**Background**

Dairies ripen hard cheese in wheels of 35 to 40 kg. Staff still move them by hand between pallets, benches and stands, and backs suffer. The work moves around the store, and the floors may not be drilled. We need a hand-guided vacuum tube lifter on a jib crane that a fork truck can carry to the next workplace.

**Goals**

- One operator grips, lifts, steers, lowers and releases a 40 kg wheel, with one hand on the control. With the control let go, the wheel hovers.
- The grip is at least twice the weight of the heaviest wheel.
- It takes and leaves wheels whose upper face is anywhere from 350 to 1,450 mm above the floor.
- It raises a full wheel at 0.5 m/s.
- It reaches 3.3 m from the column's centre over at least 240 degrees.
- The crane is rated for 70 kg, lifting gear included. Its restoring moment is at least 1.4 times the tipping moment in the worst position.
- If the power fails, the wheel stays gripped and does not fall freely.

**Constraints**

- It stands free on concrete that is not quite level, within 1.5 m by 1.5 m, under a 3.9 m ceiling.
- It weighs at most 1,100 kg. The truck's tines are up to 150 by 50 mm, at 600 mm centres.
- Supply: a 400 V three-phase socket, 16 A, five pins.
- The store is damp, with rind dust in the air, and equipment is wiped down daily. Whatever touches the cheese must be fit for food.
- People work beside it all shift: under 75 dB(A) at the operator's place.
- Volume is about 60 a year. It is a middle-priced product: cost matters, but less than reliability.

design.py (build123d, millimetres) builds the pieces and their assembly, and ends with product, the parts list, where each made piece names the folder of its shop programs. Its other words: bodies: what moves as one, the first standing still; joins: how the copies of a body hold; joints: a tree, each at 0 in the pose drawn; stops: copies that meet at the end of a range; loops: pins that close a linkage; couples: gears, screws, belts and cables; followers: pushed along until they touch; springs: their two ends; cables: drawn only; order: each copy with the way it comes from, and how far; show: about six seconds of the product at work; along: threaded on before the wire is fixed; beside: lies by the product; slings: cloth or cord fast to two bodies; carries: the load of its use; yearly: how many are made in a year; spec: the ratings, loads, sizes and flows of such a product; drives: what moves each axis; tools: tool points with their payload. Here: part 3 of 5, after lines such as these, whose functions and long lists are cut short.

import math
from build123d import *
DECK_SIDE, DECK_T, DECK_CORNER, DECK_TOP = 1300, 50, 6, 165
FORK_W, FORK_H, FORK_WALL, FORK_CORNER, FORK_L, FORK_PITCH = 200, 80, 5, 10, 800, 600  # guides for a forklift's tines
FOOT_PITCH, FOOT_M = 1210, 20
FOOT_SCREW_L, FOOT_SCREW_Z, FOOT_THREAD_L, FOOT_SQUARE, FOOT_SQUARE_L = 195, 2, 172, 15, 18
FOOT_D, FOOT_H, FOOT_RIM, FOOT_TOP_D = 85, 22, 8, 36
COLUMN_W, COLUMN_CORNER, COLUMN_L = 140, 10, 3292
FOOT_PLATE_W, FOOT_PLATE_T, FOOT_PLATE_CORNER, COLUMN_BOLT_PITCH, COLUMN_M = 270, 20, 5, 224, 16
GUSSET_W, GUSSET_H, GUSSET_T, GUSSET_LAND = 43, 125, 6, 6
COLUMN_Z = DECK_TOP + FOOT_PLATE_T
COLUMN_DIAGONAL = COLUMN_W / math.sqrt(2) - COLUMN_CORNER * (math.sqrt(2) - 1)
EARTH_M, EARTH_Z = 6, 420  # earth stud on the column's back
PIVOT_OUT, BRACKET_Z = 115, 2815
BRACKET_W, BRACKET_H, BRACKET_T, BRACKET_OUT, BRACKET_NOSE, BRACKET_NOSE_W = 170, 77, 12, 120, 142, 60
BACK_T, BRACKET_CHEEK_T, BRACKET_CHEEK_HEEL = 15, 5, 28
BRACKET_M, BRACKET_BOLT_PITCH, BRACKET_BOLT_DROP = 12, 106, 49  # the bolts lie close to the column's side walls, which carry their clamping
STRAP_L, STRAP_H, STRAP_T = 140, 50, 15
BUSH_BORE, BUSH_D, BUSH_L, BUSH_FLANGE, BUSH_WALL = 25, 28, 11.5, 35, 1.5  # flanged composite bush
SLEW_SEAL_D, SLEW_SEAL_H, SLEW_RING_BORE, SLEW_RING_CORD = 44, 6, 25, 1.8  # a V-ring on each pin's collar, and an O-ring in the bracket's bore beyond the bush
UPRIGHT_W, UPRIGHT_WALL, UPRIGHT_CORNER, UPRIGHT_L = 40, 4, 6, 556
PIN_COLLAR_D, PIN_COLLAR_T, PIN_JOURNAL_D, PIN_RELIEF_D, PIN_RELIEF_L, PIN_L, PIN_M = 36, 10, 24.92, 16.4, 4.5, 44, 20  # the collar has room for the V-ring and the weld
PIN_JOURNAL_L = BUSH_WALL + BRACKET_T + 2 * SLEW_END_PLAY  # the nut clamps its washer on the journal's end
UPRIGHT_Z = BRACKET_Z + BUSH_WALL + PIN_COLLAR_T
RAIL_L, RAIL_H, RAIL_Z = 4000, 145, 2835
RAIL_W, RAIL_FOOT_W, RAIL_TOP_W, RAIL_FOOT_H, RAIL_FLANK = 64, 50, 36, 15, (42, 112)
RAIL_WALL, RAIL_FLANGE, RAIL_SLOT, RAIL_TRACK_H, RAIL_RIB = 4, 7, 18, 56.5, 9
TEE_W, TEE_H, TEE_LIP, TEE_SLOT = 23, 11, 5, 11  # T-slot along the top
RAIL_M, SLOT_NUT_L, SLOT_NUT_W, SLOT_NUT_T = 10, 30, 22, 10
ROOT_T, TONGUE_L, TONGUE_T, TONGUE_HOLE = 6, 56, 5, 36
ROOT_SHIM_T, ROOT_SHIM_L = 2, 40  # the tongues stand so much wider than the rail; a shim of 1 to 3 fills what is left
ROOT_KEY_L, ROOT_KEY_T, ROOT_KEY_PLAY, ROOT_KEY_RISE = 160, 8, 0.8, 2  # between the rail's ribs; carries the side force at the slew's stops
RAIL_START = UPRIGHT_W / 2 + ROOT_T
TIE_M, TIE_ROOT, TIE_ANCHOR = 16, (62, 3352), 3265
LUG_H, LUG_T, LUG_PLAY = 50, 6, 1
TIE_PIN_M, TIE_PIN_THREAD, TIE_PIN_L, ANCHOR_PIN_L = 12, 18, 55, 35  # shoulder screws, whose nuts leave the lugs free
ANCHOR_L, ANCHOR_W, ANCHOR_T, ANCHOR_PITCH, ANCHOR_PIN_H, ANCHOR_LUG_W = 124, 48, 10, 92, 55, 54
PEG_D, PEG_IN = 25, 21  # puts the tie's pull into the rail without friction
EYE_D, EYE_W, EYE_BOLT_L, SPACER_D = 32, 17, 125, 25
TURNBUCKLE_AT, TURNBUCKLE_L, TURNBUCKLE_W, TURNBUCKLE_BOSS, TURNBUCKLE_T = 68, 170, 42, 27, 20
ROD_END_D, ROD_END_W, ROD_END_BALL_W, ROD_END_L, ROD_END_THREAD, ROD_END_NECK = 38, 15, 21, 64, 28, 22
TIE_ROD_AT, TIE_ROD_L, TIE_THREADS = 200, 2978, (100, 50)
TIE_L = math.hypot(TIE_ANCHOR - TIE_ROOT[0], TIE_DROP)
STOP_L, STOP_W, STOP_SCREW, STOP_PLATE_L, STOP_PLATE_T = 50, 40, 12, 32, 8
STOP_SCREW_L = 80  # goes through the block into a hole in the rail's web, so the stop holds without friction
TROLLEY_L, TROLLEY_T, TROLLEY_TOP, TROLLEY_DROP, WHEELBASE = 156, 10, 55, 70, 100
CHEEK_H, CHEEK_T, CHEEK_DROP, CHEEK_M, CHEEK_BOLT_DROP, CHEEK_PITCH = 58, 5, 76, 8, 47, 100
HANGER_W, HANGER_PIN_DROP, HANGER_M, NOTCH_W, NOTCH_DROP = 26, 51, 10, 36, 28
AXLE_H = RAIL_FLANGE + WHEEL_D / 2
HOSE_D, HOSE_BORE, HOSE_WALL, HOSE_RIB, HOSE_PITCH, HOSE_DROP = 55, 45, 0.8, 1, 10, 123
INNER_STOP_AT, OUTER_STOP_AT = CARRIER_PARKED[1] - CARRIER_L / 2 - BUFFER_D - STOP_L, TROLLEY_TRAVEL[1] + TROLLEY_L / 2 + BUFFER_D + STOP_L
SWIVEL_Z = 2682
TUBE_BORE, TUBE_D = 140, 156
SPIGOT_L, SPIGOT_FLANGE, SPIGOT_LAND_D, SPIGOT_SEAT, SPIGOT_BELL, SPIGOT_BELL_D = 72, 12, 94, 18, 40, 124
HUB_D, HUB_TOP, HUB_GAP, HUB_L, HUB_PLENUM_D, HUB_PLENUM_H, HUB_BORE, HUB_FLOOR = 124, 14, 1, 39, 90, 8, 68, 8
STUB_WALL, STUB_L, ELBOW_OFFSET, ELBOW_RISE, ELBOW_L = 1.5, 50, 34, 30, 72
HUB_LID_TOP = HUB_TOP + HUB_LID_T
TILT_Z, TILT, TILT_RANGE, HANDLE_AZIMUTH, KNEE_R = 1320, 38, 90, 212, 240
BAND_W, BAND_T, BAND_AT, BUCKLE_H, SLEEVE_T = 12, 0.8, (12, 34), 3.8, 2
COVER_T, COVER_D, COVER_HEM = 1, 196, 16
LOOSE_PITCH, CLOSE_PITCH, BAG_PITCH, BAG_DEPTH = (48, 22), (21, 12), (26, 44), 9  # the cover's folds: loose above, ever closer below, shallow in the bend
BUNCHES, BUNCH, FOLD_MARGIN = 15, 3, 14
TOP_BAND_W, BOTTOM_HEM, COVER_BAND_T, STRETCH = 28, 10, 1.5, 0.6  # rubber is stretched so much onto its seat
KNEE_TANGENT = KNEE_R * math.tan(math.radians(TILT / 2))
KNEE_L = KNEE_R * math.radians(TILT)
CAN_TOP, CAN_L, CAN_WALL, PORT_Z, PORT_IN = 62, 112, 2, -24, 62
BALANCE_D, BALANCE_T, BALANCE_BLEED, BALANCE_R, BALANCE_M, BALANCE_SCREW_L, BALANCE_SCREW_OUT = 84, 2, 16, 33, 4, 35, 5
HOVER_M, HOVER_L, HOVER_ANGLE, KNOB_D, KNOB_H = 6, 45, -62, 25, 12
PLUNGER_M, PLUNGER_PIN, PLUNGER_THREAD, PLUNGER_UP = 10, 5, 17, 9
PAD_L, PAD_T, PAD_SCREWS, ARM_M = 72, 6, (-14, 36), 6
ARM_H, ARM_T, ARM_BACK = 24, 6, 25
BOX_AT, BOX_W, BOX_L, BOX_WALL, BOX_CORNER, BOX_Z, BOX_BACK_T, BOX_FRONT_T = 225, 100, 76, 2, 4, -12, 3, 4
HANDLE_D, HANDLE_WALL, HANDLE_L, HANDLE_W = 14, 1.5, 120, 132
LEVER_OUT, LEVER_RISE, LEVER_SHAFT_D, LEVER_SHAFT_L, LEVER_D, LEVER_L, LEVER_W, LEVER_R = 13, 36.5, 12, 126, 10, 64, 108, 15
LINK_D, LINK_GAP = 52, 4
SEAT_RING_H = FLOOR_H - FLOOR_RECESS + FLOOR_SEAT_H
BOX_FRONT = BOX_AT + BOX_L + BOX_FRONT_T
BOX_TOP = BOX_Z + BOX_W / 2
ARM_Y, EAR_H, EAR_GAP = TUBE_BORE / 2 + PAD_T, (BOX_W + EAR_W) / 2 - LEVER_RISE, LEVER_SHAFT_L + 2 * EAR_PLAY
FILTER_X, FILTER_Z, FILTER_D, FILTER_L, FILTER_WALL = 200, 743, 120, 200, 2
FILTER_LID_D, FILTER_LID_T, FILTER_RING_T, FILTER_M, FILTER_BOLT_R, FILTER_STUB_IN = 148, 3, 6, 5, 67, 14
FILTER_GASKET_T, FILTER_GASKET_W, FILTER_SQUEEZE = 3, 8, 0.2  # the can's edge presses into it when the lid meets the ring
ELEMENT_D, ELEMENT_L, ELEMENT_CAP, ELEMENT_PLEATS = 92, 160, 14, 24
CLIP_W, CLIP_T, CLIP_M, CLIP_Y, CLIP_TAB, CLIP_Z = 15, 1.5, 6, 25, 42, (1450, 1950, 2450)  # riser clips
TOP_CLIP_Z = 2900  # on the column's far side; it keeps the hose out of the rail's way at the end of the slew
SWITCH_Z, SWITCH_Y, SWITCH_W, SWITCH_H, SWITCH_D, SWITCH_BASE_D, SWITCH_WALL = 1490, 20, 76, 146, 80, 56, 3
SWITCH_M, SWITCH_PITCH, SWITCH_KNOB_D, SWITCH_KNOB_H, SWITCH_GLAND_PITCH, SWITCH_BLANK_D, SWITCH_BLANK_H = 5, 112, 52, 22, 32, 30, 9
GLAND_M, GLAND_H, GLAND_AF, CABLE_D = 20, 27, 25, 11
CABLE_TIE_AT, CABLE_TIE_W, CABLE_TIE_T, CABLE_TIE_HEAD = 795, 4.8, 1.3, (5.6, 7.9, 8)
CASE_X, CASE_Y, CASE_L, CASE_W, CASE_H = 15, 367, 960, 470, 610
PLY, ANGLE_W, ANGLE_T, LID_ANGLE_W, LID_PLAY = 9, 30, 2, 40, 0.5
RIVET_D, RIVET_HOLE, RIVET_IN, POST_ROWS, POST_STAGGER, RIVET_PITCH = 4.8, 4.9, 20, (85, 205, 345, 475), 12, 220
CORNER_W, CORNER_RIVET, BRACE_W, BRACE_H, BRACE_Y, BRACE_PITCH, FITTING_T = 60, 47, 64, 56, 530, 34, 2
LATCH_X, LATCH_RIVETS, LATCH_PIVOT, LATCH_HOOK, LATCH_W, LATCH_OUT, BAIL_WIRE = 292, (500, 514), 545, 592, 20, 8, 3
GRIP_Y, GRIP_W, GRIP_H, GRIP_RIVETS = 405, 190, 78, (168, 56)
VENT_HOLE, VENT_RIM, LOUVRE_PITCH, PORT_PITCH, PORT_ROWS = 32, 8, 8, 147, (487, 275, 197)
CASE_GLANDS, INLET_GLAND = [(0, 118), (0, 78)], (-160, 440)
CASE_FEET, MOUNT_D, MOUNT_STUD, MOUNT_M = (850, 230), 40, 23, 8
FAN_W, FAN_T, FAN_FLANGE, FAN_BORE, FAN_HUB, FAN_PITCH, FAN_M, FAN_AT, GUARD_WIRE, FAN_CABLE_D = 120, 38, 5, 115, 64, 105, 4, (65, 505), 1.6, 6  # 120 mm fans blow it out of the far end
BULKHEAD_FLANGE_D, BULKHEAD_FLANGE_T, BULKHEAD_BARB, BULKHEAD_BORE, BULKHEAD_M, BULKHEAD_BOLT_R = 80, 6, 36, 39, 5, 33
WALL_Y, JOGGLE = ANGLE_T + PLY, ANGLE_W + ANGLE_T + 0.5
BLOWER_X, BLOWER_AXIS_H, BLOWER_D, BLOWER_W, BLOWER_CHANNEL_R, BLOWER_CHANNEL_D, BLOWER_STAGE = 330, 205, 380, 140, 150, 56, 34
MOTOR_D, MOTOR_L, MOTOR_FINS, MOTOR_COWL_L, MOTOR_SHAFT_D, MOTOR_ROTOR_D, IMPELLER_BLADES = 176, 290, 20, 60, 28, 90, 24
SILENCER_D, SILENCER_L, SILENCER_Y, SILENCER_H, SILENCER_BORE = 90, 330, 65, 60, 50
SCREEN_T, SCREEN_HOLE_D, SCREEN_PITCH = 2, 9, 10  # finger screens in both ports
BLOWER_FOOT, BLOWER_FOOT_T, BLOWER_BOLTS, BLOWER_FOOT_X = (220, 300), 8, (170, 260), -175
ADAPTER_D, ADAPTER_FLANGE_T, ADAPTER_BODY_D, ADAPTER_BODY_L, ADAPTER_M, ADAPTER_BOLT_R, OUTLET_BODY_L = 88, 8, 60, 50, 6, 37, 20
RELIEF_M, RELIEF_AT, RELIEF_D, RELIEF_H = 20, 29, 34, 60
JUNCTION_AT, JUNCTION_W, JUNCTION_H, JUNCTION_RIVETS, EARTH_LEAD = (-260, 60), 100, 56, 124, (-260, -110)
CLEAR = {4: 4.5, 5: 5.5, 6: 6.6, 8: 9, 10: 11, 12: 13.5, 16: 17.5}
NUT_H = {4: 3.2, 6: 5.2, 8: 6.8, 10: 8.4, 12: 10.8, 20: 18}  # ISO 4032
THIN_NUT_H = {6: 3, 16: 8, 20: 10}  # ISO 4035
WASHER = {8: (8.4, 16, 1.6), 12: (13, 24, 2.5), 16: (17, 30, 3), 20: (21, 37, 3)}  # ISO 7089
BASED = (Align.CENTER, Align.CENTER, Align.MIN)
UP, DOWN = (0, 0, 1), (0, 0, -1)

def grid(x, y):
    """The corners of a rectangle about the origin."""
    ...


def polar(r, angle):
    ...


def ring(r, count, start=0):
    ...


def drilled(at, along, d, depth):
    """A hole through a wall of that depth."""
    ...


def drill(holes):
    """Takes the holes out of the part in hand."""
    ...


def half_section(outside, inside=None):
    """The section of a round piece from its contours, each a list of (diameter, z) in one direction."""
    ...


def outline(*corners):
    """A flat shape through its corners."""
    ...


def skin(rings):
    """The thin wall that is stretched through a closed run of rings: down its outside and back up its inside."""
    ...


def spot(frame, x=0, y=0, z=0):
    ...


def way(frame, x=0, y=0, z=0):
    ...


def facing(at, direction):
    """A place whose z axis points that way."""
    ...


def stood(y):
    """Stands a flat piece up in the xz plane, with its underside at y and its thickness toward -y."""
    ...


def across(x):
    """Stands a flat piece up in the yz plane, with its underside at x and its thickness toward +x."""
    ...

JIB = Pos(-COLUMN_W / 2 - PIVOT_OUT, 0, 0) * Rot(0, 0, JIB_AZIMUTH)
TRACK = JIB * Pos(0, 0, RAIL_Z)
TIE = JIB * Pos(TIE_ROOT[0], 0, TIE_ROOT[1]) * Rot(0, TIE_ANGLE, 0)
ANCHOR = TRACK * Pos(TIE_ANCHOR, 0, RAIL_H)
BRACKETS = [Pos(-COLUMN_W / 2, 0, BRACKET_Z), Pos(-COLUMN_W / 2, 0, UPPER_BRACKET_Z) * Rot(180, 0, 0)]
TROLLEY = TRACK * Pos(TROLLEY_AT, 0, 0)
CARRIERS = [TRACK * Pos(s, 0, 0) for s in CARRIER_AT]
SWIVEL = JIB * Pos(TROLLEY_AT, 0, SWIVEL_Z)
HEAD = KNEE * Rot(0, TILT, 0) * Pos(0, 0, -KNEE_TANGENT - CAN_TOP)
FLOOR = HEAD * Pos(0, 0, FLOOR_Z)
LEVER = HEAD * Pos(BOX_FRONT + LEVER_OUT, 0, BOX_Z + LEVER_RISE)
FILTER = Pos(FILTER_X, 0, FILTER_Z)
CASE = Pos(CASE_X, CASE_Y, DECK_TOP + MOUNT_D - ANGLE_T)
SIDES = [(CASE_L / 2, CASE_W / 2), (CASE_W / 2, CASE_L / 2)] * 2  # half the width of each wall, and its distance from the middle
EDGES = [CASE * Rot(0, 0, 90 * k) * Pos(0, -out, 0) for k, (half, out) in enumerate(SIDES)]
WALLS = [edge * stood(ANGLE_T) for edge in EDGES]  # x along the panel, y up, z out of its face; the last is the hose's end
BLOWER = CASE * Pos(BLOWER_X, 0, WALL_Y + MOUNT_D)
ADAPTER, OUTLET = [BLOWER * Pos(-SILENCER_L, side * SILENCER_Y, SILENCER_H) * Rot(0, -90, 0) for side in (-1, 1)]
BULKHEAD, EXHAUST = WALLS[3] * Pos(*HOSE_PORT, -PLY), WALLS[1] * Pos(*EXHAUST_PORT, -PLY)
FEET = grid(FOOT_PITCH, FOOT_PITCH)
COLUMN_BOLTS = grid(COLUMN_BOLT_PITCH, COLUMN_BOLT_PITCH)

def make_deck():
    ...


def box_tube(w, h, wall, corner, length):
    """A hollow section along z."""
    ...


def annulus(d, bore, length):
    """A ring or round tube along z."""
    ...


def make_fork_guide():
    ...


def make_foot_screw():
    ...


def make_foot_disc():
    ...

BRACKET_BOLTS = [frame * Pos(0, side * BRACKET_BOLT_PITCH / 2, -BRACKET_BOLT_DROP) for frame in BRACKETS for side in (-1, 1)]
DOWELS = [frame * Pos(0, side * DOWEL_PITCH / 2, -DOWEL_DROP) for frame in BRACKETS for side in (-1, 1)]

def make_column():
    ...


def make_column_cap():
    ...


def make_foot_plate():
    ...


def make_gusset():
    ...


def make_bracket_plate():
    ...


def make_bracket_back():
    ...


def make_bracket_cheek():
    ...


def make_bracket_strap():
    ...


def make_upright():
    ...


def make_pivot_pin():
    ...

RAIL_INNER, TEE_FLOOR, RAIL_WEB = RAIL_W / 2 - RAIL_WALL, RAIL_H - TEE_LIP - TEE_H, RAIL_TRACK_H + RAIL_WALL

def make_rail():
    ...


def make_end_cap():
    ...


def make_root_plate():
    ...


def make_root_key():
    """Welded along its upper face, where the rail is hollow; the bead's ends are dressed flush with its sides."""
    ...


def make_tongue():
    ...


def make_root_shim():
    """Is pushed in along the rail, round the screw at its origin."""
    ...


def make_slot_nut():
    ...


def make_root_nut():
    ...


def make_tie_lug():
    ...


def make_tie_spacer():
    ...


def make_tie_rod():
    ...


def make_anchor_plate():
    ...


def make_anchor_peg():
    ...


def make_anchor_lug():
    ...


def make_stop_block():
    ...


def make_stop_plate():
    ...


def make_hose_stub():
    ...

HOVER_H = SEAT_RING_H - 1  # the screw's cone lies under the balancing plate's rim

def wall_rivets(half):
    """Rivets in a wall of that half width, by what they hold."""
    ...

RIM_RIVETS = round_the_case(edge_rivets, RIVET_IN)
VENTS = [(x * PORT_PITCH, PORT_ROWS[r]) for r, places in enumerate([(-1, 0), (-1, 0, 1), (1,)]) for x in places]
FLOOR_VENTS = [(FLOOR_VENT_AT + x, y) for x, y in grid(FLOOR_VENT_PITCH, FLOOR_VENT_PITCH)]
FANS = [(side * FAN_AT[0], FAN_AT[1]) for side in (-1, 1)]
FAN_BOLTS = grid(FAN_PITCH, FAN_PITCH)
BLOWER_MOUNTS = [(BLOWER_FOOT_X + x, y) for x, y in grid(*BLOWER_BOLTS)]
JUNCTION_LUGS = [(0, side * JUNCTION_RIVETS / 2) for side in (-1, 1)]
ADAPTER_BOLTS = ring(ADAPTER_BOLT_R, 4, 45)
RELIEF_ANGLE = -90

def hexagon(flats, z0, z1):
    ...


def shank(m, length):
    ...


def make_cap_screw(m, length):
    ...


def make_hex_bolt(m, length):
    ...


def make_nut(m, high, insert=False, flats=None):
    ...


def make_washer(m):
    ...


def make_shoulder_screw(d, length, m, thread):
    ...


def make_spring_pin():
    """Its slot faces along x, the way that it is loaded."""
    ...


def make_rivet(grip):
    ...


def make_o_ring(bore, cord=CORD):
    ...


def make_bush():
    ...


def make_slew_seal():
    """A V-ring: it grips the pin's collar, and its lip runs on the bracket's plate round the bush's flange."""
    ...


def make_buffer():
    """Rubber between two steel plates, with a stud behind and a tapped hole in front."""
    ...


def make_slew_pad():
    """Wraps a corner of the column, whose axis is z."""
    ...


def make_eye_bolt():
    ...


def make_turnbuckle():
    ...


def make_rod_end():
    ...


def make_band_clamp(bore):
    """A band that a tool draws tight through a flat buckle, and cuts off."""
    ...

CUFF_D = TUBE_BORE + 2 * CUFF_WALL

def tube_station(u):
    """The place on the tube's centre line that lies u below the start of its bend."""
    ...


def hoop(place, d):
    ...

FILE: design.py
SLEEVE_D = TUBE_D + 2 * SLEEVE_T
COVER_START, COVER_END = TILT_Z + KNEE_TANGENT - SWIVEL_Z - COVER_HEM, KNEE_L + CAN_TOP - 2


def make_end_sleeve(length):
    return annulus(SLEEVE_D, TUBE_D - STRETCH, length)


COVER_ANGLES, GOLDEN = [2 * math.pi * j / 18 for j in range(18)], math.radians(137.5)
HEM_R, VALLEY_R, CREST_R = SLEEVE_D / 2, SLEEVE_D / 2 + 0.5, COVER_D / 2
CLOSE_L = BUNCHES * BUNCH * sum(CLOSE_PITCH) / 2


def loose_folds(start, end, pitches, depth, out):
    """Crests that wander up and down, and the valleys between them, from one distance along the tube to another; their pitch runs from the first to the second."""
    crests, u = [], start + FOLD_MARGIN
    while u < end - FOLD_MARGIN / 2:
        k, pitch = len(crests), pitches[0] + (pitches[1] - pitches[0]) * ((u - start) / (end - start)) ** 2
        calm = min((u - start) / 70, (end - u) / 40, 1)
        sway = [0.3 * (-1) ** k * math.sin(3 * a + 0.35 * k) + 0.16 * math.sin(2 * a + k * GOLDEN) for a in COVER_ANGLES]
        swell = [0.85 + 0.15 * math.sin(2 * a + 2 * k * GOLDEN) * math.cos(k) for a in COVER_ANGLES]
        crests.append([(u + calm * pitch * w, VALLEY_R + (0.6 + 0.4 * calm) * depth * s) for w, s in zip(sway, swell)])
        u += pitch
    rows = [crests[0]]
    for upper, lower in zip(crests, crests[1:]):
        rows += [[((u + v) / 2, max((r + s) / 2 - (v - u), VALLEY_R)) for (u, r), (v, s) in zip(upper, lower)], lower]
    return [Edge.make_spline([(tube_station(u) * Pos((r + out) * math.cos(a), (r + out) * math.sin(a))).position for a, (u, r) in zip(COVER_ANGLES, points)],
                             periodic=True, parameters=list(range(len(points) + 1))) for points in rows]


def close_folds(out):
    """Valleys and crests above the bend; they lie in bunches, each of which leans its own way."""
    rings, u = [], -CLOSE_L
    for bunch in range(BUNCHES):
        pitch = CLOSE_PITCH[0] + (CLOSE_PITCH[1] - CLOSE_PITCH[0]) * bunch / (BUNCHES - 1)
        middle = tube_station(u + BUNCH * pitch / 2) * Rot(*polar(pitch / 8, math.degrees(bunch * GOLDEN)), 0)
        for k in range(BUNCH):
            valley, crest = middle * Pos(0, 0, (BUNCH / 2 - k) * pitch), CREST_R - 1.5 * (1 + math.sin((BUNCH * bunch + k) * GOLDEN))
            rings += [hoop(valley, 2 * (VALLEY_R + out)), hoop(valley * Pos(0, 0, -pitch / 2), 2 * (crest + out))]
        u += BUNCH * pitch
    return rings


def cover_rings(out):
    """The cover's inside (out = 0) or outside (out = COVER_T), from the top down."""
    first, last = COVER_START + COVER_HEM + TOP_BAND_W + 4, COVER_END - BOTTOM_HEM - 4
    top, below_band, bend, above_hem, bottom = [hoop(tube_station(u), 2 * (HEM_R + out)) for u in (COVER_START, first, 0, last, COVER_END)]
    return [top, below_band, *loose_folds(first, -CLOSE_L, LOOSE_PITCH, CREST_R - VALLEY_R, out), *close_folds(out), bend, *loose_folds(0, last, BAG_PITCH, BAG_DEPTH, out), above_hem, bottom]


def make_cover():
    """A gathered fabric sleeve; pulled flat, it has the tube's stock length."""
    with BuildPart() as cover:
        add(skin(cover_rings(COVER_T) + cover_rings(0)[::-1]))
    return cover.part


def make_top_band():
    return annulus(SLEEVE_D + 2 * COVER_T + 2 * COVER_BAND_T, SLEEVE_D + 2 * COVER_T, TOP_BAND_W)


HOSE_CUFF_D, HOSE_CUFF_L, HOSE_CUFF_ON = HOSE_D + 1, 40, 26


def make_hose_cuff():
    return annulus(HOSE_CUFF_D, HOSE_BORE, HOSE_CUFF_L)


LINK_L, LINK_END, LINK_END_D = BOX_AT - BOX_BACK_T - TUBE_BORE / 2 - 2 * LINK_GAP, 24, HOSE_BORE + 5


def make_link_hose():
    ribs = round((LINK_L - 2 * LINK_END) / HOSE_PITCH)
    ribbed = [(LINK_D if k % 2 else LINK_D - 2 * HOSE_RIB, LINK_END + (LINK_L - 2 * LINK_END) * k / (2 * ribs)) for k in range(1, 2 * ribs)]
    with BuildPart() as hose:
        revolve(half_section([(LINK_END_D, 0), (LINK_END_D, LINK_END), *ribbed, (LINK_END_D, LINK_L - LINK_END), (LINK_END_D, LINK_L)], [(HOSE_BORE, 0), (HOSE_BORE, LINK_L)]), Axis.Z)
    return hose.part


def cuff_on(tip):
    """The place of a hose cuff on a spigot whose tip is given, with z out of the spigot."""
    return tip * Pos(0, 0, -HOSE_CUFF_ON)


FILTER_TOP = FILTER_L + (1 - FILTER_SQUEEZE) * FILTER_GASKET_T
INNER_TIP = Rot(180, 0, 0) * Pos(0, 0, BULKHEAD_FLANGE_T + BULKHEAD_BARB) * Rot(0, 0, -90)
CUFFS = dict(
    adapter=cuff_on(ADAPTER * Pos(0, 0, ADAPTER_BODY_L + BULKHEAD_BARB)),
    inner=cuff_on(BULKHEAD * INNER_TIP),
    outer=cuff_on(BULKHEAD * Pos(0, 0, PLY + BULKHEAD_BARB) * Rot(0, 0, 90)),
    outlet=cuff_on(FILTER * Rot(180, 0, 0) * Pos(0, 0, STUB_L - FILTER_STUB_IN)),
    inlet=cuff_on(FILTER * Pos(0, 0, FILTER_TOP + STUB_L - 2)),
    swivel=cuff_on(SWIVEL * Pos(0, -ELBOW_OFFSET - ELBOW_L, HUB_LID_TOP + ELBOW_RISE) * Rot(90, 0, 0)),
)
EXHAUST_CUFFS = [cuff_on(OUTLET * Pos(0, 0, OUTLET_BODY_L + BULKHEAD_BARB)), cuff_on(EXHAUST * INNER_TIP)]
DECK_HOSE_WAY = [(-570, 216, 670), (-624, 200, 578), (-636, 170, 486), (-622, 130, 392), (-580, 92, 314), (-503, 68, 256), (-403, 60, 226), (-272, 72, 224), (-165, 97, 250), (-70, 102, 312),
                 (60, 102, 330), (165, 80, 362), (208, 32, 455), (203, 6, 583)]


def deck_hose_path():
    start, end = CUFFS["outer"], CUFFS["outlet"]
    points = [Vector(p) for p in (spot(start, z=HOSE_CUFF_L), *DECK_HOSE_WAY, spot(end, z=HOSE_CUFF_L))]
    chords = [sum((b - a).length for a, b in zip(points, points[1:k + 1])) for k in range(len(points))]
    return Edge.make_spline(points, tangents=[way(start, z=1), way(end, z=-1)], parameters=chords, scale=False)


def make_deck_hose():
    """The ribbed hose from the case, behind the column, to the filter."""
    path = deck_hose_path()
    count, side, stations = 2 * round(path.length / HOSE_PITCH), Vector(0, 1, 0), []
    for k in range(count + 1):
        along = path % (k / count)
        side = (side - along * side.dot(along)).normalized()
        stations.append(Plane(path @ (k / count), x_dir=side, z_dir=along).location)
    with BuildPart() as hose:
        add(skin([hoop(p, HOSE_D - 2 * HOSE_RIB * (k % 2)) for k, p in enumerate(stations)] + [hoop(p, HOSE_D - 2 * HOSE_RIB - 2 * HOSE_WALL) for p in stations[::-2]]))
    return hose.part


def make_riser_clip():
    """Its foot lies on z = 0 round the screw; the hose runs along y."""
    r = HOSE_D / 2 + 0.5
    with BuildPart() as clip:
        with BuildSketch(Plane.XZ):
            with Locations((CLIP_TAB, r + CLIP_T)):
                Circle(r + CLIP_T)
            with Locations((-8, 0)):
                Rectangle(CLIP_TAB + 8, 2 * CLIP_T, align=(Align.MIN, Align.MIN))
            with Locations((CLIP_TAB, r + CLIP_T)):
                Circle(r, mode=Mode.SUBTRACT)
        extrude(amount=CLIP_W / 2, both=True)
        drill([drilled((0, 0, 0), UP, CLEAR[CLIP_M], 2 * CLIP_T)])
    return clip.part


def make_filter_element():
    with BuildPart() as element:
        with BuildSketch(Plane.XY.offset(ELEMENT_CAP)):
            for d, mode in ((ELEMENT_D - 2, Mode.ADD), (ELEMENT_D - 8, Mode.SUBTRACT)):
                add(outline(*[polar(d / 2 - 12 * (k % 2), 180 * k / ELEMENT_PLEATS) for k in range(2 * ELEMENT_PLEATS)]), mode=mode)
        extrude(amount=ELEMENT_L - 2 * ELEMENT_CAP, dir=UP)
        add(annulus(ELEMENT_D, HOSE_BORE, ELEMENT_CAP))
        with Locations((0, 0, ELEMENT_L - ELEMENT_CAP)):
            Cylinder(ELEMENT_D / 2, ELEMENT_CAP, align=BASED)
    return element.part


# ================================================================ bought: controls
def make_hover_knob():
    """Its thread is sealed with PTFE tape."""
    with BuildPart() as screw:
        stem = [(HOVER_M, 0), (HOVER_M, HOVER_M / 2 - 0.2 - HOVER_L), (0.4, -HOVER_L)]
        revolve(half_section([(KNOB_D - 3, KNOB_H), (KNOB_D, KNOB_H - 1.5), (KNOB_D, 3), (KNOB_D / 2, 3), (KNOB_D / 2, 0), *stem]), Axis.Z)
        drill([drilled((x, y, 3), UP, 4, KNOB_H) for x, y in ring(KNOB_D / 2 + 1, 10)])  # flutes
    return screw.part


def make_plunger_body():
    with BuildPart() as body:
        revolve(half_section(shank(PLUNGER_M, PLUNGER_THREAD)), Axis.Z)
        add(hexagon(13, 0, 6))
        drill([drilled((0, 0, 6), DOWN, PLUNGER_PIN + 0.1, PLUNGER_THREAD + 6)])
    return body.part


def make_plunger_pin():
    with BuildPart() as pin:
        revolve(half_section([(15, 26.3), (21, 23), (21, 19), (12, 13), (12, 6), (PLUNGER_PIN, 6), (PLUNGER_PIN, -PLUNGER_THREAD - PLUNGER_PIN)]), Axis.Z)
    return pin.part


def gland_outside():
    return [(GLAND_AF - 9, GLAND_H), (GLAND_AF - 1, GLAND_H - 6), (GLAND_AF - 1, 7)]


SWITCH_GLANDS = [Pos(side * SWITCH_GLAND_PITCH / 2, -SWITCH_H / 2, SWITCH_BASE_D / 2) * Rot(90, 0, 0) for side in (-1, 1)]


def make_switch_base():
    """The enclosure with its two glands and the breaker inside."""
    with BuildPart() as base:
        add(box_tube(SWITCH_W, SWITCH_H, SWITCH_WALL, 6, SWITCH_BASE_D))
        with BuildSketch():
            RectangleRounded(SWITCH_W, SWITCH_H, 6)
        extrude(amount=SWITCH_WALL)
        Box(45, 90, SWITCH_D - SWITCH_WALL - 2, align=BASED)
        for place in SWITCH_GLANDS:
            add(place * Solid.revolve(half_section(gland_outside() + [(GLAND_AF - 1, 0)]).face(), 360, Axis.Z))
        with Locations((0, SWITCH_H / 2, SWITCH_BASE_D / 2)):
            Cone(SWITCH_BLANK_D / 2, SWITCH_BLANK_D / 3, SWITCH_BLANK_H, align=BASED, rotation=(-90, 0, 0))  # blanking plug
        drill([drilled(spot(place, z=GLAND_H), way(place, z=-1), CABLE_D, GLAND_H + SWITCH_WALL) for place in SWITCH_GLANDS])
        drill([drilled((0, side * SWITCH_PITCH / 2, 0), UP, CLEAR[SWITCH_M], SWITCH_WALL) for side in (-1, 1)])
    return base.part


def make_switch_cover():
    with BuildPart() as cover:
        with BuildSketch():
            RectangleRounded(SWITCH_W, SWITCH_H, 6)
        extrude(amount=SWITCH_D - SWITCH_BASE_D)
        fillet(cover.edges().group_by(Axis.Z)[-1], 2)
        with BuildSketch():
            RectangleRounded(SWITCH_W - 2 * SWITCH_WALL, SWITCH_H - 2 * SWITCH_WALL, 3)
        extrude(amount=SWITCH_D - SWITCH_BASE_D - SWITCH_WALL, mode=Mode.SUBTRACT)
        with Locations((0, 0, SWITCH_D - SWITCH_BASE_D)):
            Cylinder(SWITCH_KNOB_D / 2 + 4, 4, align=BASED)
            Cylinder(4.05, 4 * SWITCH_WALL, mode=Mode.SUBTRACT)
        drill([drilled((x, y, SWITCH_D - SWITCH_BASE_D), DOWN, 7, 1.5) for x, y in grid(SWITCH_W - 16, SWITCH_H - 16)])  # cover screws
    return cover.part


def make_switch_knob():
    with BuildPart() as knob:
        revolve(half_section([(SWITCH_KNOB_D - 6, SWITCH_KNOB_H / 2), (SWITCH_KNOB_D, SWITCH_KNOB_H / 2 - 3), (SWITCH_KNOB_D, 0), (8, 0), (8, -SWITCH_WALL - 5)]), Axis.Z)
        with BuildSketch():
            SlotOverall(SWITCH_KNOB_D - 8, 13, rotation=90)
        extrude(amount=SWITCH_KNOB_H)
    return knob.part


GLAND_THREAD = 16


def make_cable_gland():
    with BuildPart() as body:
        revolve(half_section(gland_outside() + [(GLAND_M, 7), *shank(GLAND_M, GLAND_THREAD)]), Axis.Z)
        add(hexagon(GLAND_AF, 0, 7))
        drill([drilled((0, 0, GLAND_H), DOWN, CABLE_D, GLAND_H + GLAND_THREAD)])
    return body.part


JUNCTION_ENTRIES = [((-1, 0), -20), ((-1, 0), 20), ((0, -1), -25), ((0, -1), 25), ((1, 0), 0), ((0, 1), 25), ((0, 1), -25)]  # the wall that a cable enters by, and its place along it
JUNCTION_PORTS = [facing((x * JUNCTION_W / 2 + abs(y) * off, y * JUNCTION_W / 2 + abs(x) * off, JUNCTION_H / 2), (x, y, 0)) for (x, y), off in JUNCTION_ENTRIES]


def make_junction_box():
    with BuildPart() as box:
        Box(JUNCTION_W, JUNCTION_W, JUNCTION_H, align=BASED)
        with Locations((0, 0, 3)):
            Box(JUNCTION_W - 6, JUNCTION_W - 6, JUNCTION_H - 6, align=BASED, mode=Mode.SUBTRACT)
        Box(60, 60, JUNCTION_H / 2 + 8, align=BASED)  # terminals
        Box(24, JUNCTION_RIVETS + 20, FITTING_T, align=BASED)
        drill([drilled(spot(port), way(port, z=-1), CABLE_D, 3) for port in JUNCTION_PORTS] + [drilled((x, y, 0), UP, RIVET_HOLE, FITTING_T) for x, y in JUNCTION_LUGS])
    return box.part


def make_ring_terminal():
    with BuildPart() as terminal:
        with BuildSketch():
            Circle(6)
            Rectangle(5, 12, align=(Align.CENTER, Align.MAX))
            Circle(3.2, mode=Mode.SUBTRACT)
        extrude(amount=0.8)
        with Locations((0, -10, 3)):
            Cylinder(2.9, 12, align=BASED, rotation=(90, 0, 0))
    return terminal.part


PLUG_BODY_D, PLUG_BODY_L = 66, 140  # IEC 60309, 16 A, five pins


def make_mains_plug():
    with BuildPart() as plug:
        revolve(half_section([(56, PLUG_BODY_L), (56, 102), (PLUG_BODY_D, 102), (PLUG_BODY_D, 55), (36, 22), (32, 0)]), Axis.Z)
        drill([drilled((0, 0, PLUG_BODY_L), DOWN, 50, 36)])
        with Locations((0, 0, PLUG_BODY_L - 36)), PolarLocations(13.25, 5):
            Cylinder(2.5, 33, align=BASED)
    return plug.part

# ================================================================ bought: case fittings
def make_case_corner():
    with BuildPart() as corner:
        with Locations((-FITTING_T,) * 3):
            Box(*(CORNER_W + FITTING_T,) * 3, align=(Align.MIN,) * 3)
        fillet([e for e in corner.edges() if sum(v < 0 for v in e.center()) == 2], FITTING_T)
        Box(*(CORNER_W,) * 3, align=(Align.MIN,) * 3, mode=Mode.SUBTRACT)
        for plane in (Plane.XY, Plane.YZ, Plane.ZX):  # each leg steps down past the angles onto its panel
            with BuildSketch(plane):
                with Locations((JOGGLE, JOGGLE)):
                    Rectangle(CORNER_W - JOGGLE, CORNER_W - JOGGLE, align=(Align.MIN, Align.MIN))
            extrude(amount=FITTING_T)
            with BuildSketch(plane):
                with Locations((JOGGLE + FITTING_T, JOGGLE + FITTING_T)):
                    Rectangle(CORNER_W, CORNER_W, align=(Align.MIN, Align.MIN))
            extrude(amount=-FITTING_T, mode=Mode.SUBTRACT)
        drill([drilled((CORNER_RIVET, 0, CORNER_RIVET), (0, 1, 0), RIVET_HOLE, FITTING_T), drilled((0, CORNER_RIVET, CORNER_RIVET), (1, 0, 0), RIVET_HOLE, FITTING_T)])
    return corner.part


def make_corner_brace():
    leg = [(JOGGLE + FITTING_T, -FITTING_T), (JOGGLE + FITTING_T, 0), (BRACE_W, 0), (BRACE_W, FITTING_T), (JOGGLE, FITTING_T), (JOGGLE, 0)]
    with BuildPart() as brace:
        extrude(outline((-FITTING_T, -FITTING_T), *leg, (0, 0), *[(y, x) for x, y in leg[::-1]]), BRACE_H / 2, both=True)
        fillet([e for e in brace.edges() if abs(e.center().Z) > BRACE_H / 2 - 0.1 and max(e.center().X, e.center().Y) > BRACE_W - 0.1], 9)
        for z in (-BRACE_PITCH / 2, BRACE_PITCH / 2):
            drill([drilled((CORNER_RIVET, 0, z), (0, 1, 0), RIVET_HOLE, FITTING_T), drilled((0, CORNER_RIVET, z), (1, 0, 0), RIVET_HOLE, FITTING_T)])
    return brace.part


def make_latch():
    """Drawn shut, in the coordinates of its wall."""
    with BuildPart() as latch:
        with BuildSketch():
            with Locations((0, (LATCH_RIVETS[0] + LATCH_PIVOT) / 2)):
                RectangleRounded(LATCH_W, LATCH_PIVOT - LATCH_RIVETS[0] + 18, 6)
            with Locations(*[(0, y) for y in LATCH_RIVETS]):
                Circle(RIVET_HOLE / 2, mode=Mode.SUBTRACT)
        extrude(amount=FITTING_T)
        with BuildSketch(Plane.YZ):
            add(outline((LATCH_PIVOT + 8, FITTING_T), (LATCH_PIVOT + 8, 11), (LATCH_PIVOT, 15), (LATCH_RIVETS[1] + 12, 11), (LATCH_RIVETS[1] + 12, 8), (LATCH_PIVOT - 10, FITTING_T)))
        extrude(amount=LATCH_W / 2 - 3, both=True)
        with BuildSketch(Plane((0, LATCH_PIVOT, LATCH_OUT)), mode=Mode.PRIVATE) as bail:
            RectangleRounded(LATCH_W + 2, LATCH_HOOK - LATCH_PIVOT + BAIL_WIRE / 2, BAIL_WIRE, align=(Align.CENTER, Align.MIN))
        with BuildSketch(Plane((0, LATCH_PIVOT, LATCH_OUT), z_dir=(1, 0, 0))):
            Circle(BAIL_WIRE / 2)
        sweep(path=bail.sketch.wire())
    return latch.part


def make_catch():
    """Riveted on the lid's top; its hook hangs down the edge."""
    face, lip = ANGLE_T + LID_PLAY, LATCH_OUT + BAIL_WIRE / 2 + 0.3
    with BuildPart() as catch:
        with BuildSketch(Plane.YZ):
            add(outline((CASE_H, -RIVET_IN - 8), (CASE_H + FITTING_T, -RIVET_IN - 8), (CASE_H + FITTING_T, face + FITTING_T), (LATCH_HOOK, face + FITTING_T), (LATCH_HOOK, lip), (LATCH_HOOK + 4, lip),
                        (LATCH_HOOK + 4, lip + FITTING_T), (LATCH_HOOK - FITTING_T, lip + FITTING_T), (LATCH_HOOK - FITTING_T, face), (CASE_H, face)))
        extrude(amount=LATCH_W / 2 - 3, both=True)
        drill([drilled((0, CASE_H, ANGLE_T - RIVET_IN), (0, 1, 0), RIVET_HOLE, FITTING_T)])
    return catch.part


def make_case_handle():
    reach = GRIP_RIVETS[0] / 2 - 16
    with BuildPart() as handle:
        with BuildSketch():
            RectangleRounded(GRIP_W, GRIP_H, 8)
            with Locations((0, -GRIP_H / 4)):
                RectangleRounded(2 * reach - 20, GRIP_H / 2 + 10, 4, mode=Mode.SUBTRACT)
            with Locations(*grid(*GRIP_RIVETS)):
                Circle(RIVET_HOLE / 2, mode=Mode.SUBTRACT)
        extrude(amount=FITTING_T)
        with Locations((0, GRIP_H / 2 - 14, 9)):
            Cylinder(8, 2 * reach - 20, rotation=(0, 90, 0))  # spring barrel
        with BuildSketch(Plane((0, GRIP_H / 2 - 14, 9)), mode=Mode.PRIVATE) as bail:
            RectangleRounded(2 * reach, GRIP_H - 20, 9, align=(Align.CENTER, Align.MAX))
        with BuildSketch(Plane((0, GRIP_H / 2 - 14, 9), z_dir=(1, 0, 0))):
            Circle(4.5)
        sweep(path=bail.sketch.wire())
    return handle.part


def make_vent(hole):
    rim = hole + 2 * VENT_RIM
    with BuildPart() as vent:
        revolve(half_section([(rim - 8, 4), (rim, 1.5), (rim, 0), (hole, 0), (hole, -PLY)], [(hole - 2, 4), (hole - 4, 0), (hole - 4, -PLY)]), Axis.Z)
        with BuildSketch():
            with GridLocations(0, LOUVRE_PITCH, 1, hole // LOUVRE_PITCH - 1):
                Rectangle(hole, 1.5)  # louvres
            Circle(hole / 2 - 1, mode=Mode.INTERSECT)
        extrude(amount=-4)
    return vent.part


def make_fan_frame():
    """The air leaves by the face at z = 0."""
    with BuildPart() as frame:
        with BuildSketch(Plane.XY, Plane.XY.offset(FAN_T - FAN_FLANGE)):
            RectangleRounded(FAN_W, FAN_W, 6)
        extrude(amount=FAN_FLANGE)
        Cylinder(FAN_W / 2 - 0.2, FAN_T, align=BASED)
        drill([drilled((0, 0, 0), UP, FAN_BORE, FAN_T), *[drilled((x, y, 0), UP, FAN_M + 0.3, FAN_T) for x, y in FAN_BOLTS]])
        with BuildSketch():
            Circle(FAN_HUB / 2)
            with PolarLocations((FAN_BORE + FAN_HUB) / 4, 3):
                Rectangle((FAN_BORE - FAN_HUB) / 2 + 2, FAN_FLANGE)  # struts
        extrude(amount=FAN_FLANGE)
    return frame.part


def make_fan_rotor():
    with BuildPart() as rotor:
        with Locations((0, 0, FAN_FLANGE + 0.1)):
            Cylinder(FAN_HUB / 2, FAN_T - FAN_FLANGE - 0.6, align=BASED)
        with Locations((0, 0, (FAN_T + FAN_FLANGE) / 2)), PolarLocations((FAN_BORE + FAN_HUB) / 4 - 3, 5):
            Box((FAN_BORE - FAN_HUB) / 2, FAN_HUB / 2, 1.5, rotation=(45, 0, 0))  # blades
    return rotor.part


def make_fan_guard():
    """Rings of wire, 8 apart, on two spokes with an eye at each end."""
    with BuildPart() as guard:
        with BuildSketch():
            for r in range(FAN_W // 2 - 2, 8, -8):
                Circle(r)
                Circle(r - GUARD_WIRE, mode=Mode.SUBTRACT)
            for angle in (-45, 45):
                Rectangle(FAN_PITCH * math.sqrt(2), 2 * GUARD_WIRE, rotation=angle)
            with Locations(*FAN_BOLTS):
                Circle(CLEAR[FAN_M] / 2 + GUARD_WIRE + 0.5)
                Circle(CLEAR[FAN_M] / 2, mode=Mode.SUBTRACT)
        extrude(amount=GUARD_WIRE)
    return guard.part


# ================================================================ bought: side channel blower
BLOWER_AXIS = Axis((0, 0, BLOWER_AXIS_H), (1, 0, 0))
BLOWER_SECTION = Plane((0, 0, BLOWER_AXIS_H), x_dir=(1, 0, 0), z_dir=(0, -1, 0))
STAGES = [(side * BLOWER_STAGE, BLOWER_CHANNEL_R) for side in (-1, 1)]
TERMINAL_BOX = (-BLOWER_W / 2 - 110, 0, BLOWER_AXIS_H + MOTOR_D / 2 + 30)
PORT_BOLTS, PORT_THREAD = [(-SILENCER_L, y + side * SILENCER_Y, SILENCER_H + x) for side in (-1, 1) for x, y in ADAPTER_BOLTS], 16


def make_blower_housing():
    with BuildPart() as housing:
        with BuildSketch(BLOWER_SECTION):
            Rectangle(BLOWER_W, BLOWER_CHANNEL_R, align=(Align.CENTER, Align.MIN))
            with Locations(*STAGES):
                Circle(BLOWER_D / 2 - BLOWER_CHANNEL_R)
                Circle(BLOWER_CHANNEL_D / 2, mode=Mode.SUBTRACT)
            Rectangle(2 * BLOWER_STAGE + 12, BLOWER_CHANNEL_R - 10, align=(Align.CENTER, Align.MIN), mode=Mode.SUBTRACT)
            Rectangle(BLOWER_W, MOTOR_SHAFT_D / 2 + 0.05, align=(Align.MAX, Align.MIN), mode=Mode.SUBTRACT)
        revolve(axis=BLOWER_AXIS)
        with BuildSketch(Plane.YZ.offset(-SILENCER_L)):
            with Locations((-SILENCER_Y, SILENCER_H), (SILENCER_Y, SILENCER_H)):
                Circle(SILENCER_D / 2)
        extrude(amount=SILENCER_L - BLOWER_W / 2 + 5)
        with Locations((BLOWER_FOOT_X, 0, 0)):
            Box(*BLOWER_FOOT, BLOWER_FOOT_T, align=BASED)
            Box(BLOWER_FOOT[0], 2 * SILENCER_Y + 30, SILENCER_H - SILENCER_BORE / 2 - 5, align=BASED)
        with Locations((BLOWER_W / 2, 0, BLOWER_AXIS_H)):
            Cylinder(45, 24, rotation=(0, 90, 0))  # bearing cap
        drill([drilled((SCREEN_T - SILENCER_L, side * SILENCER_Y, SILENCER_H), (1, 0, 0), SILENCER_BORE, SILENCER_L - SCREEN_T - BLOWER_STAGE - 4) for side in (-1, 1)])
        screen = [(0, 0), *ring(SCREEN_PITCH, 6), *ring(2 * SCREEN_PITCH, 12)]
        drill([drilled((-SILENCER_L, side * SILENCER_Y + y, SILENCER_H + z), (1, 0, 0), SCREEN_HOLE_D, SCREEN_T) for side in (-1, 1) for y, z in screen])
        drill([drilled((x, y, 0), UP, CLEAR[MOUNT_M], BLOWER_FOOT_T) for x, y in BLOWER_MOUNTS])
        drill([drilled(at, (1, 0, 0), ADAPTER_M, PORT_THREAD) for at in PORT_BOLTS])
    return housing.part


def make_blower_motor():
    with BuildPart() as motor:
        with BuildSketch(Plane((-BLOWER_W / 2 - 6, 0, BLOWER_AXIS_H), z_dir=(1, 0, 0))):
            Circle(MOTOR_D / 2 - 8)
            with PolarLocations(MOTOR_D / 2 - 4, MOTOR_FINS):
                Rectangle(24, 3)
        extrude(amount=6 - MOTOR_L)
        with Locations((-BLOWER_W / 2, 0, BLOWER_AXIS_H)):
            Cylinder(MOTOR_D / 2 + 10, 6, align=BASED, rotation=(0, -90, 0))
        with Locations((-BLOWER_W / 2 - MOTOR_L, 0, BLOWER_AXIS_H)):
            Cylinder(MOTOR_D / 2 + 10, MOTOR_COWL_L, align=BASED, rotation=(0, -90, 0))
        with Locations(TERMINAL_BOX):
            Box(110, 100, 80)
        drill([drilled((-BLOWER_W / 2, 0, BLOWER_AXIS_H), (-1, 0, 0), MOTOR_SHAFT_D + 0.1, MOTOR_L), drilled((-BLOWER_W / 2 - 50, 0, BLOWER_AXIS_H), (-1, 0, 0), MOTOR_ROTOR_D + 1, MOTOR_L - 100)])
    return motor.part


def make_blower_impeller():
    """Both wheels, on the motor's shaft and rotor."""
    with BuildPart() as impeller:
        with BuildSketch(BLOWER_SECTION):
            with Locations((BLOWER_STAGE, 0)):
                Rectangle(BLOWER_STAGE + BLOWER_W / 2 + MOTOR_L - 0.1, MOTOR_SHAFT_D / 2, align=(Align.MAX, Align.MIN))
            with Locations(*[(x, 0) for x, r in STAGES]):
                Rectangle(10, BLOWER_CHANNEL_R - 15, align=(Align.CENTER, Align.MIN))
            with Locations((-BLOWER_W / 2 - 50.1, 0)):
                Rectangle(MOTOR_L - 100.2, MOTOR_ROTOR_D / 2, align=(Align.MAX, Align.MIN))
        revolve(axis=BLOWER_AXIS)
        with BuildSketch(*[Plane((x, 0, BLOWER_AXIS_H), z_dir=(1, 0, 0)) for x, r in STAGES]):
            with PolarLocations(BLOWER_CHANNEL_R - 5, IMPELLER_BLADES):
                Rectangle(26, 3)
        extrude(amount=14, both=True)
    return impeller.part


def make_relief_valve():
    with BuildPart() as valve:
        revolve(half_section([(RELIEF_D - 6, RELIEF_H), (RELIEF_D, RELIEF_H - 3), (RELIEF_D, 10), (GLAND_M, 10), *shank(RELIEF_M, 9)]), Axis.Z)
        add(hexagon(30, 0, 10))
        drill([drilled((0, 0, -9), UP, 14, RELIEF_H / 2)])
    return valve.part


# ================================================================ places of the copies
FLIP, SIGNS = Rot(180, 0, 0), (-1, 1)


def outward(angle, r, z):
    """A place on a round wall, with its z axis pointing out."""
    return facing((*polar(r, angle), z), (*polar(1, angle), 0))


def pair(frame, gap, thickness):
    """Two flat pieces that stand either side of a gap."""
    return [frame * stood(-gap / 2), frame * stood(gap / 2 + thickness)]


def sideways(frame, y):
    """A place beside the frame's xz plane, with its z axis pointing away from it."""
    return frame * facing((0, y, 0), (0, math.copysign(1, y), 0))


PIVOTS = [JIB * Pos(0, 0, UPRIGHT_Z - PIN_COLLAR_T) * FLIP, JIB * Pos(0, 0, UPRIGHT_Z + UPRIGHT_L + PIN_COLLAR_T)]
TIE_LUG = JIB * Pos(TIE_ROOT[0], 0, TIE_ROOT[1])
ANCHOR_PIN = ANCHOR * Pos(0, 0, ANCHOR_PIN_H)
TONGUE_SCREW = TRACK * Pos(UPRIGHT_W / 2 + TONGUE_HOLE, 0, 0)
ANCHOR_SCREWS = [ANCHOR * Pos(side * ANCHOR_PITCH / 2, 0, 0) for side in SIGNS]
SLOT_NUTS = [p * Pos(0, 0, -TEE_LIP - SLOT_NUT_T) for p in (TONGUE_SCREW * Pos(0, 0, RAIL_H), *ANCHOR_SCREWS)]
ANCHOR_GAP = ROD_END_BALL_W + LUG_PLAY
TIE_PINS = [sideways(TIE_LUG, -TIE_PIN_L / 2) * FLIP, sideways(ANCHOR_PIN, -ANCHOR_PIN_L / 2) * FLIP]  # at the ends of their shoulders
STOPS = [TRACK * Pos(INNER_STOP_AT, 0, 0), TRACK * Pos(OUTER_STOP_AT, 0, 0) * Rot(0, 0, 180)]
SLEW_PADS = [Pos(0, 0, RAIL_Z + sum(RAIL_FLANK) / 2) * Rot(0, 0, turn) for turn in (90, 180)]
AXLES = [p * Pos(0, 0, AXLE_H) * Rot(90, 0, 0) for p in [*[TROLLEY * Pos(side * WHEELBASE / 2, 0, 0) for side in SIGNS], *CARRIERS]]
AXLE_ENDS = [p * Rot(turn, 0, 0) for p in AXLES for turn in (0, 180)]
CHEEK_BOLTS = [TROLLEY * Pos(side * CHEEK_PITCH / 2, 0, -CHEEK_BOLT_DROP) for side in SIGNS]
HANGER_PIN, CHEEK_Y = TROLLEY * Pos(0, 0, -HANGER_PIN_DROP), TROLLEY_T / 2 + CHEEK_T
CHECK, ELBOW = SWIVEL * Pos(0, 0, HUB_FLOOR - HUB_L), SWIVEL * Pos(0, -ELBOW_OFFSET, HUB_LID_TOP)
TUBE_ENDS = [SWIVEL * Pos(0, 0, -SPIGOT_L), HEAD * Pos(0, 0, CAN_TOP) * FLIP]
PORT = HEAD * Pos(0, 0, PORT_Z)
LINK = PORT * across(TUBE_BORE / 2 + LINK_GAP)
BOX = HEAD * Pos(0, 0, BOX_Z)
HANDLE = HEAD * Pos(BOX_FRONT + (HANDLE_L - HANDLE_D) / 2, 0, BOX_TOP + HANDLE_D / 2)
PLUNGERS = [FLOOR * outward(a, TUBE_BORE / 2, PLUNGER_UP) for a in (-90, 90)]
HOVER = FLOOR * outward(HOVER_ANGLE, BALANCE_D / 2 - (SEAT_RING_H - HOVER_H - 0.2) + HOVER_L, HOVER_H)
ARM_SCREWS = [sideways(PORT * Pos(x, 0, 0), y) for x in PAD_SCREWS for y in (-ARM_Y - ARM_T, ARM_Y + ARM_T)]
PIVOT_SCREWS = [sideways(LEVER, side * LEVER_SHAFT_L / 2) for side in SIGNS]
CLIPS = [*[Pos(0, CLIP_Y - CLIP_TAB, z) * across(COLUMN_W / 2) for z in CLIP_Z], Pos(0, COLUMN_W / 2, TOP_CLIP_Z) * Rot(-90, 0, 0)]
TIED_AT = deck_hose_path().location_at(CABLE_TIE_AT, position_mode=PositionMode.LENGTH)
CABLE_TIE = Plane(TIED_AT.position, x_dir=Vector(way(TIED_AT, z=1)).cross(Vector(DOWN)), z_dir=way(TIED_AT, z=1)).location * Rot(90, 0, 0)
EARTH = Pos(0, 0, EARTH_Z) * across(COLUMN_W / 2)
CORNERS = [edge * Pos(-half, 0, 0) for edge, (half, out) in zip(EDGES, SIDES)]
CASE_MOUNTS = [CASE * Pos(x, y, ANGLE_T - MOUNT_D) for x, y in grid(*CASE_FEET)]
BLOWER_FEET = [BLOWER * Pos(x, y, 0) for x, y in BLOWER_MOUNTS]
MOUNT_TOPS = [*[p * Pos(0, 0, MOUNT_D + PLY) for p in CASE_MOUNTS], *[p * Pos(0, 0, BLOWER_FOOT_T) for p in BLOWER_FEET]]
UNDER_BLOWER = [p * Pos(0, 0, -MOUNT_D - PLY) * FLIP for p in BLOWER_FEET]
LATCHES = [wall * Pos(side * LATCH_X, 0, 0) for wall in WALLS[::2] for side in SIGNS]
VENT_PLACES, FLOOR_VENT_PLACES = [WALLS[3] * Pos(x, y, 0) for x, y in VENTS], [CASE * Pos(x, y, ANGLE_T) * FLIP for x, y in FLOOR_VENTS]
FAN_PORTS = [WALLS[1] * Pos(x, y, 0) for x, y in FANS]
FAN_SEATS = [p * Pos(0, 0, -PLY) * FLIP for p in FAN_PORTS]
GLANDS = [*[WALLS[3] * Pos(x, y, 0) for x, y in CASE_GLANDS], WALLS[1] * Pos(*INLET_GLAND, 0)]
CASE_RIVETS = [
    *[wall * Pos(x, y, ANGLE_T) for wall, (half, out) in zip(WALLS, SIDES) for part, places in wall_rivets(half).items() if part != "handle" for x, y in places],
    *[CASE * Pos(x, y, 0) * FLIP for x, y in RIM_RIVETS],
]
HANDLE_RIVETS = [wall * Pos(x, y, FITTING_T) for wall in WALLS[1::2] for x, y in wall_rivets(CASE_W / 2)["handle"]]
RELIEF = ADAPTER * outward(RELIEF_ANGLE, ADAPTER_BODY_D / 2, RELIEF_AT)
MAINS_PLUG = facing((900, 480, PLUG_BODY_D / 2), (0, 1, 0))

if __name__ == "__main__":
    rivet, tube_clip, hose_cuff, hose_stub = make_rivet(WALL_Y), make_band_clamp(CUFF_D), make_hose_cuff(), make_hose_stub()
    m8_washer, m8_nut, m10_screw = make_washer(8), make_nut(8, NUT_H[8], insert=True), make_hex_bolt(10, 25)
    assembly = Compound(children=[
        Pos(0, 0, DECK_TOP - DECK_T) * make_deck(),  # Deck-1
        *[Pos(side * FORK_PITCH / 2, 0, DECK_TOP - DECK_T - FORK_H / 2) * stood(FORK_L / 2) * make_fork_guide() for side in SIGNS],  # Fork guide
        *[Pos(x, y, FOOT_SCREW_Z) * make_foot_screw() for x, y in FEET],  # Foot screw
        *[Pos(x, y, 0) * make_foot_disc() for x, y in FEET],  # Foot disc
        *[Pos(x, y, z) * make_nut(FOOT_M, THIN_NUT_H[FOOT_M]) for z in (DECK_TOP - DECK_T - THIN_NUT_H[FOOT_M], FOOT_H) for x, y in FEET],  # Foot nut
        Pos(0, 0, DECK_TOP) * make_foot_plate(),  # Foot plate-1
        Pos(0, 0, COLUMN_Z) * make_column(),  # Column-1
        Pos(0, 0, COLUMN_Z + COLUMN_L) * make_column_cap(),  # Column cap-1
        *[Rot(0, 0, 45 + 90 * k) * Pos(COLUMN_DIAGONAL, 0, COLUMN_Z) * stood(GUSSET_T / 2) * make_gusset() for k in range(4)],  # Gusset
        *[Pos(x, y, COLUMN_Z) * make_washer(COLUMN_M) for x, y in COLUMN_BOLTS],  # Column washer
        *[Pos(x, y, COLUMN_Z + WASHER[COLUMN_M][2]) * make_cap_screw(COLUMN_M, 55) for x, y in COLUMN_BOLTS],  # Column screw
        *[p * Pos(0, 0, -BRACKET_T) * make_bracket_plate() for p in BRACKETS],  # Bracket plate
        *[p * across(-BACK_T) * make_bracket_back() for p in BRACKETS],  # Bracket back
        *[p * make_bracket_cheek() for frame in BRACKETS for p in pair(frame, BRACKET_W, BRACKET_CHEEK_T)],  # Bracket cheek
        *[p * Pos(0, 0, -BRACKET_BOLT_DROP) * across(COLUMN_W) * make_bracket_strap() for p in BRACKETS],  # Bracket strap
        *[p * facing((-BACK_T, 0, 0), (-1, 0, 0)) * make_hex_bolt(BRACKET_M, BACK_T + COLUMN_W + STRAP_T) for p in BRACKET_BOLTS],  # Bracket bolt
        *[p * Plane((-BACK_T, 0, 0), x_dir=(0, 1, 0), z_dir=(-1, 0, 0)).location * make_spring_pin() for p in DOWELS],  # Bracket pin
        *[p * Pos(-PIVOT_OUT, 0, 0) * make_bush() for p in BRACKETS],  # Slew bush
        *[p * Pos(-PIVOT_OUT, 0, 0) * make_slew_seal() for p in BRACKETS],  # Slew seal
        *[p * Pos(-PIVOT_OUT, 0, (BUSH_WALL - BUSH_L - BRACKET_T) / 2) * make_o_ring(SLEW_RING_BORE, SLEW_RING_CORD) for p in BRACKETS],  # Slew ring
        *[p * make_slew_pad() for p in SLEW_PADS],  # Slew pad
        JIB * Pos(0, 0, UPRIGHT_Z) * make_upright(),  # Upright-1
        *[p * make_pivot_pin() for p in PIVOTS],  # Pivot pin
        *[p * Pos(0, 0, PIN_JOURNAL_L) * make_washer(PIN_M) for p in PIVOTS],  # Pivot washer
        *[p * Pos(0, 0, PIN_JOURNAL_L + WASHER[PIN_M][2]) * make_nut(PIN_M, NUT_H[PIN_M], insert=True) for p in PIVOTS],  # Pivot nut
        TRACK * across(UPRIGHT_W / 2) * make_root_plate(),  # Root plate-1
        TRACK * Pos(RAIL_START, 0, RAIL_WEB + ROOT_KEY_RISE) * make_root_key(),  # Root key-1
        *[TRACK * Pos(UPRIGHT_W / 2, 0, z) * make_tongue() for z in (-TONGUE_T, RAIL_H + ROOT_SHIM_T)],  # Tongue
        *[p * make_tie_lug() for p in pair(TIE_LUG, UPRIGHT_W, LUG_T)],  # Tie lug
        TRACK * Pos(RAIL_START, 0, 0) * make_rail(),  # Rail-1
        *[p * make_slot_nut() for p in SLOT_NUTS],  # Slot nut
        TONGUE_SCREW * Pos(0, 0, RAIL_FLANGE) * make_root_nut(),  # Root nut-1
        TONGUE_SCREW * Pos(0, 0, RAIL_H) * make_root_shim(),  # Root shim-1
        TONGUE_SCREW * Pos(0, 0, -TONGUE_T) * FLIP * m10_screw,  # Lower root screw-1
        TONGUE_SCREW * Pos(0, 0, RAIL_H + ROOT_SHIM_T + TONGUE_T) * make_hex_bolt(RAIL_M, 20),  # Upper root screw-1
        ANCHOR * make_anchor_plate(),  # Anchor plate-1
        ANCHOR * Pos(0, 0, -PEG_IN) * make_anchor_peg(),  # Anchor peg-1
        *[p * make_anchor_lug() for p in pair(ANCHOR_PIN, ANCHOR_GAP, LUG_T)],  # Anchor lug
        *[p * Pos(0, 0, ANCHOR_T) * m10_screw for p in ANCHOR_SCREWS],  # Anchor screw
        TIE * make_eye_bolt(),  # Eye bolt-1
        TIE * Pos(TURNBUCKLE_AT, 0, 0) * make_turnbuckle(),  # Turnbuckle-1
        TIE * Pos(TIE_ROD_AT, 0, 0) * make_tie_rod(),  # Tie rod-1
        *[TIE * across(x) * make_nut(TIE_M, THIN_NUT_H[TIE_M]) for x in (TURNBUCKLE_AT + TURNBUCKLE_L, TIE_L - ROD_END_L - THIN_NUT_H[TIE_M])],  # Tie nut
        TIE * Pos(TIE_L, 0, 0) * Rot(0, 90, 0) * make_rod_end(),  # Rod end-1
        *[sideways(TIE_LUG, side * EYE_W / 2) * make_tie_spacer() for side in SIGNS],  # Tie spacer
        TIE_PINS[0] * make_shoulder_screw(TIE_M, TIE_PIN_L, TIE_PIN_M, TIE_PIN_THREAD),  # Tie bolt-1
        TIE_PINS[1] * make_shoulder_screw(TIE_M, ANCHOR_PIN_L, TIE_PIN_M, TIE_PIN_THREAD),  # Anchor bolt-1
        *[p * FLIP * make_washer(TIE_PIN_M) for p in TIE_PINS],  # Tie washer
        *[p * FLIP * Pos(0, 0, WASHER[TIE_PIN_M][2]) * make_nut(TIE_PIN_M, NUT_H[TIE_PIN_M], insert=True) for p in TIE_PINS],  # Tie lock nut
        *[p * Pos(0, 0, RAIL_FLANGE) * make_stop_block() for p in STOPS],  # Stop block
        *[p * Pos(0, 0, RAIL_FLANGE + STOP_W / 2) * across(STOP_L) * make_buffer() for p in STOPS],  # Buffer
        *[p * Pos(STOP_SCREW, 0, -STOP_PLATE_T) * make_stop_plate() for p in STOPS],  # Stop plate
        *[p * Pos(STOP_SCREW, 0, -STOP_PLATE_T) * FLIP * make_hex_bolt(RAIL_M, STOP_SCREW_L) for p in STOPS],  # Stop screw
        TRACK * across(RAIL_START + RAIL_L) * make_end_cap(),  # End cap-1
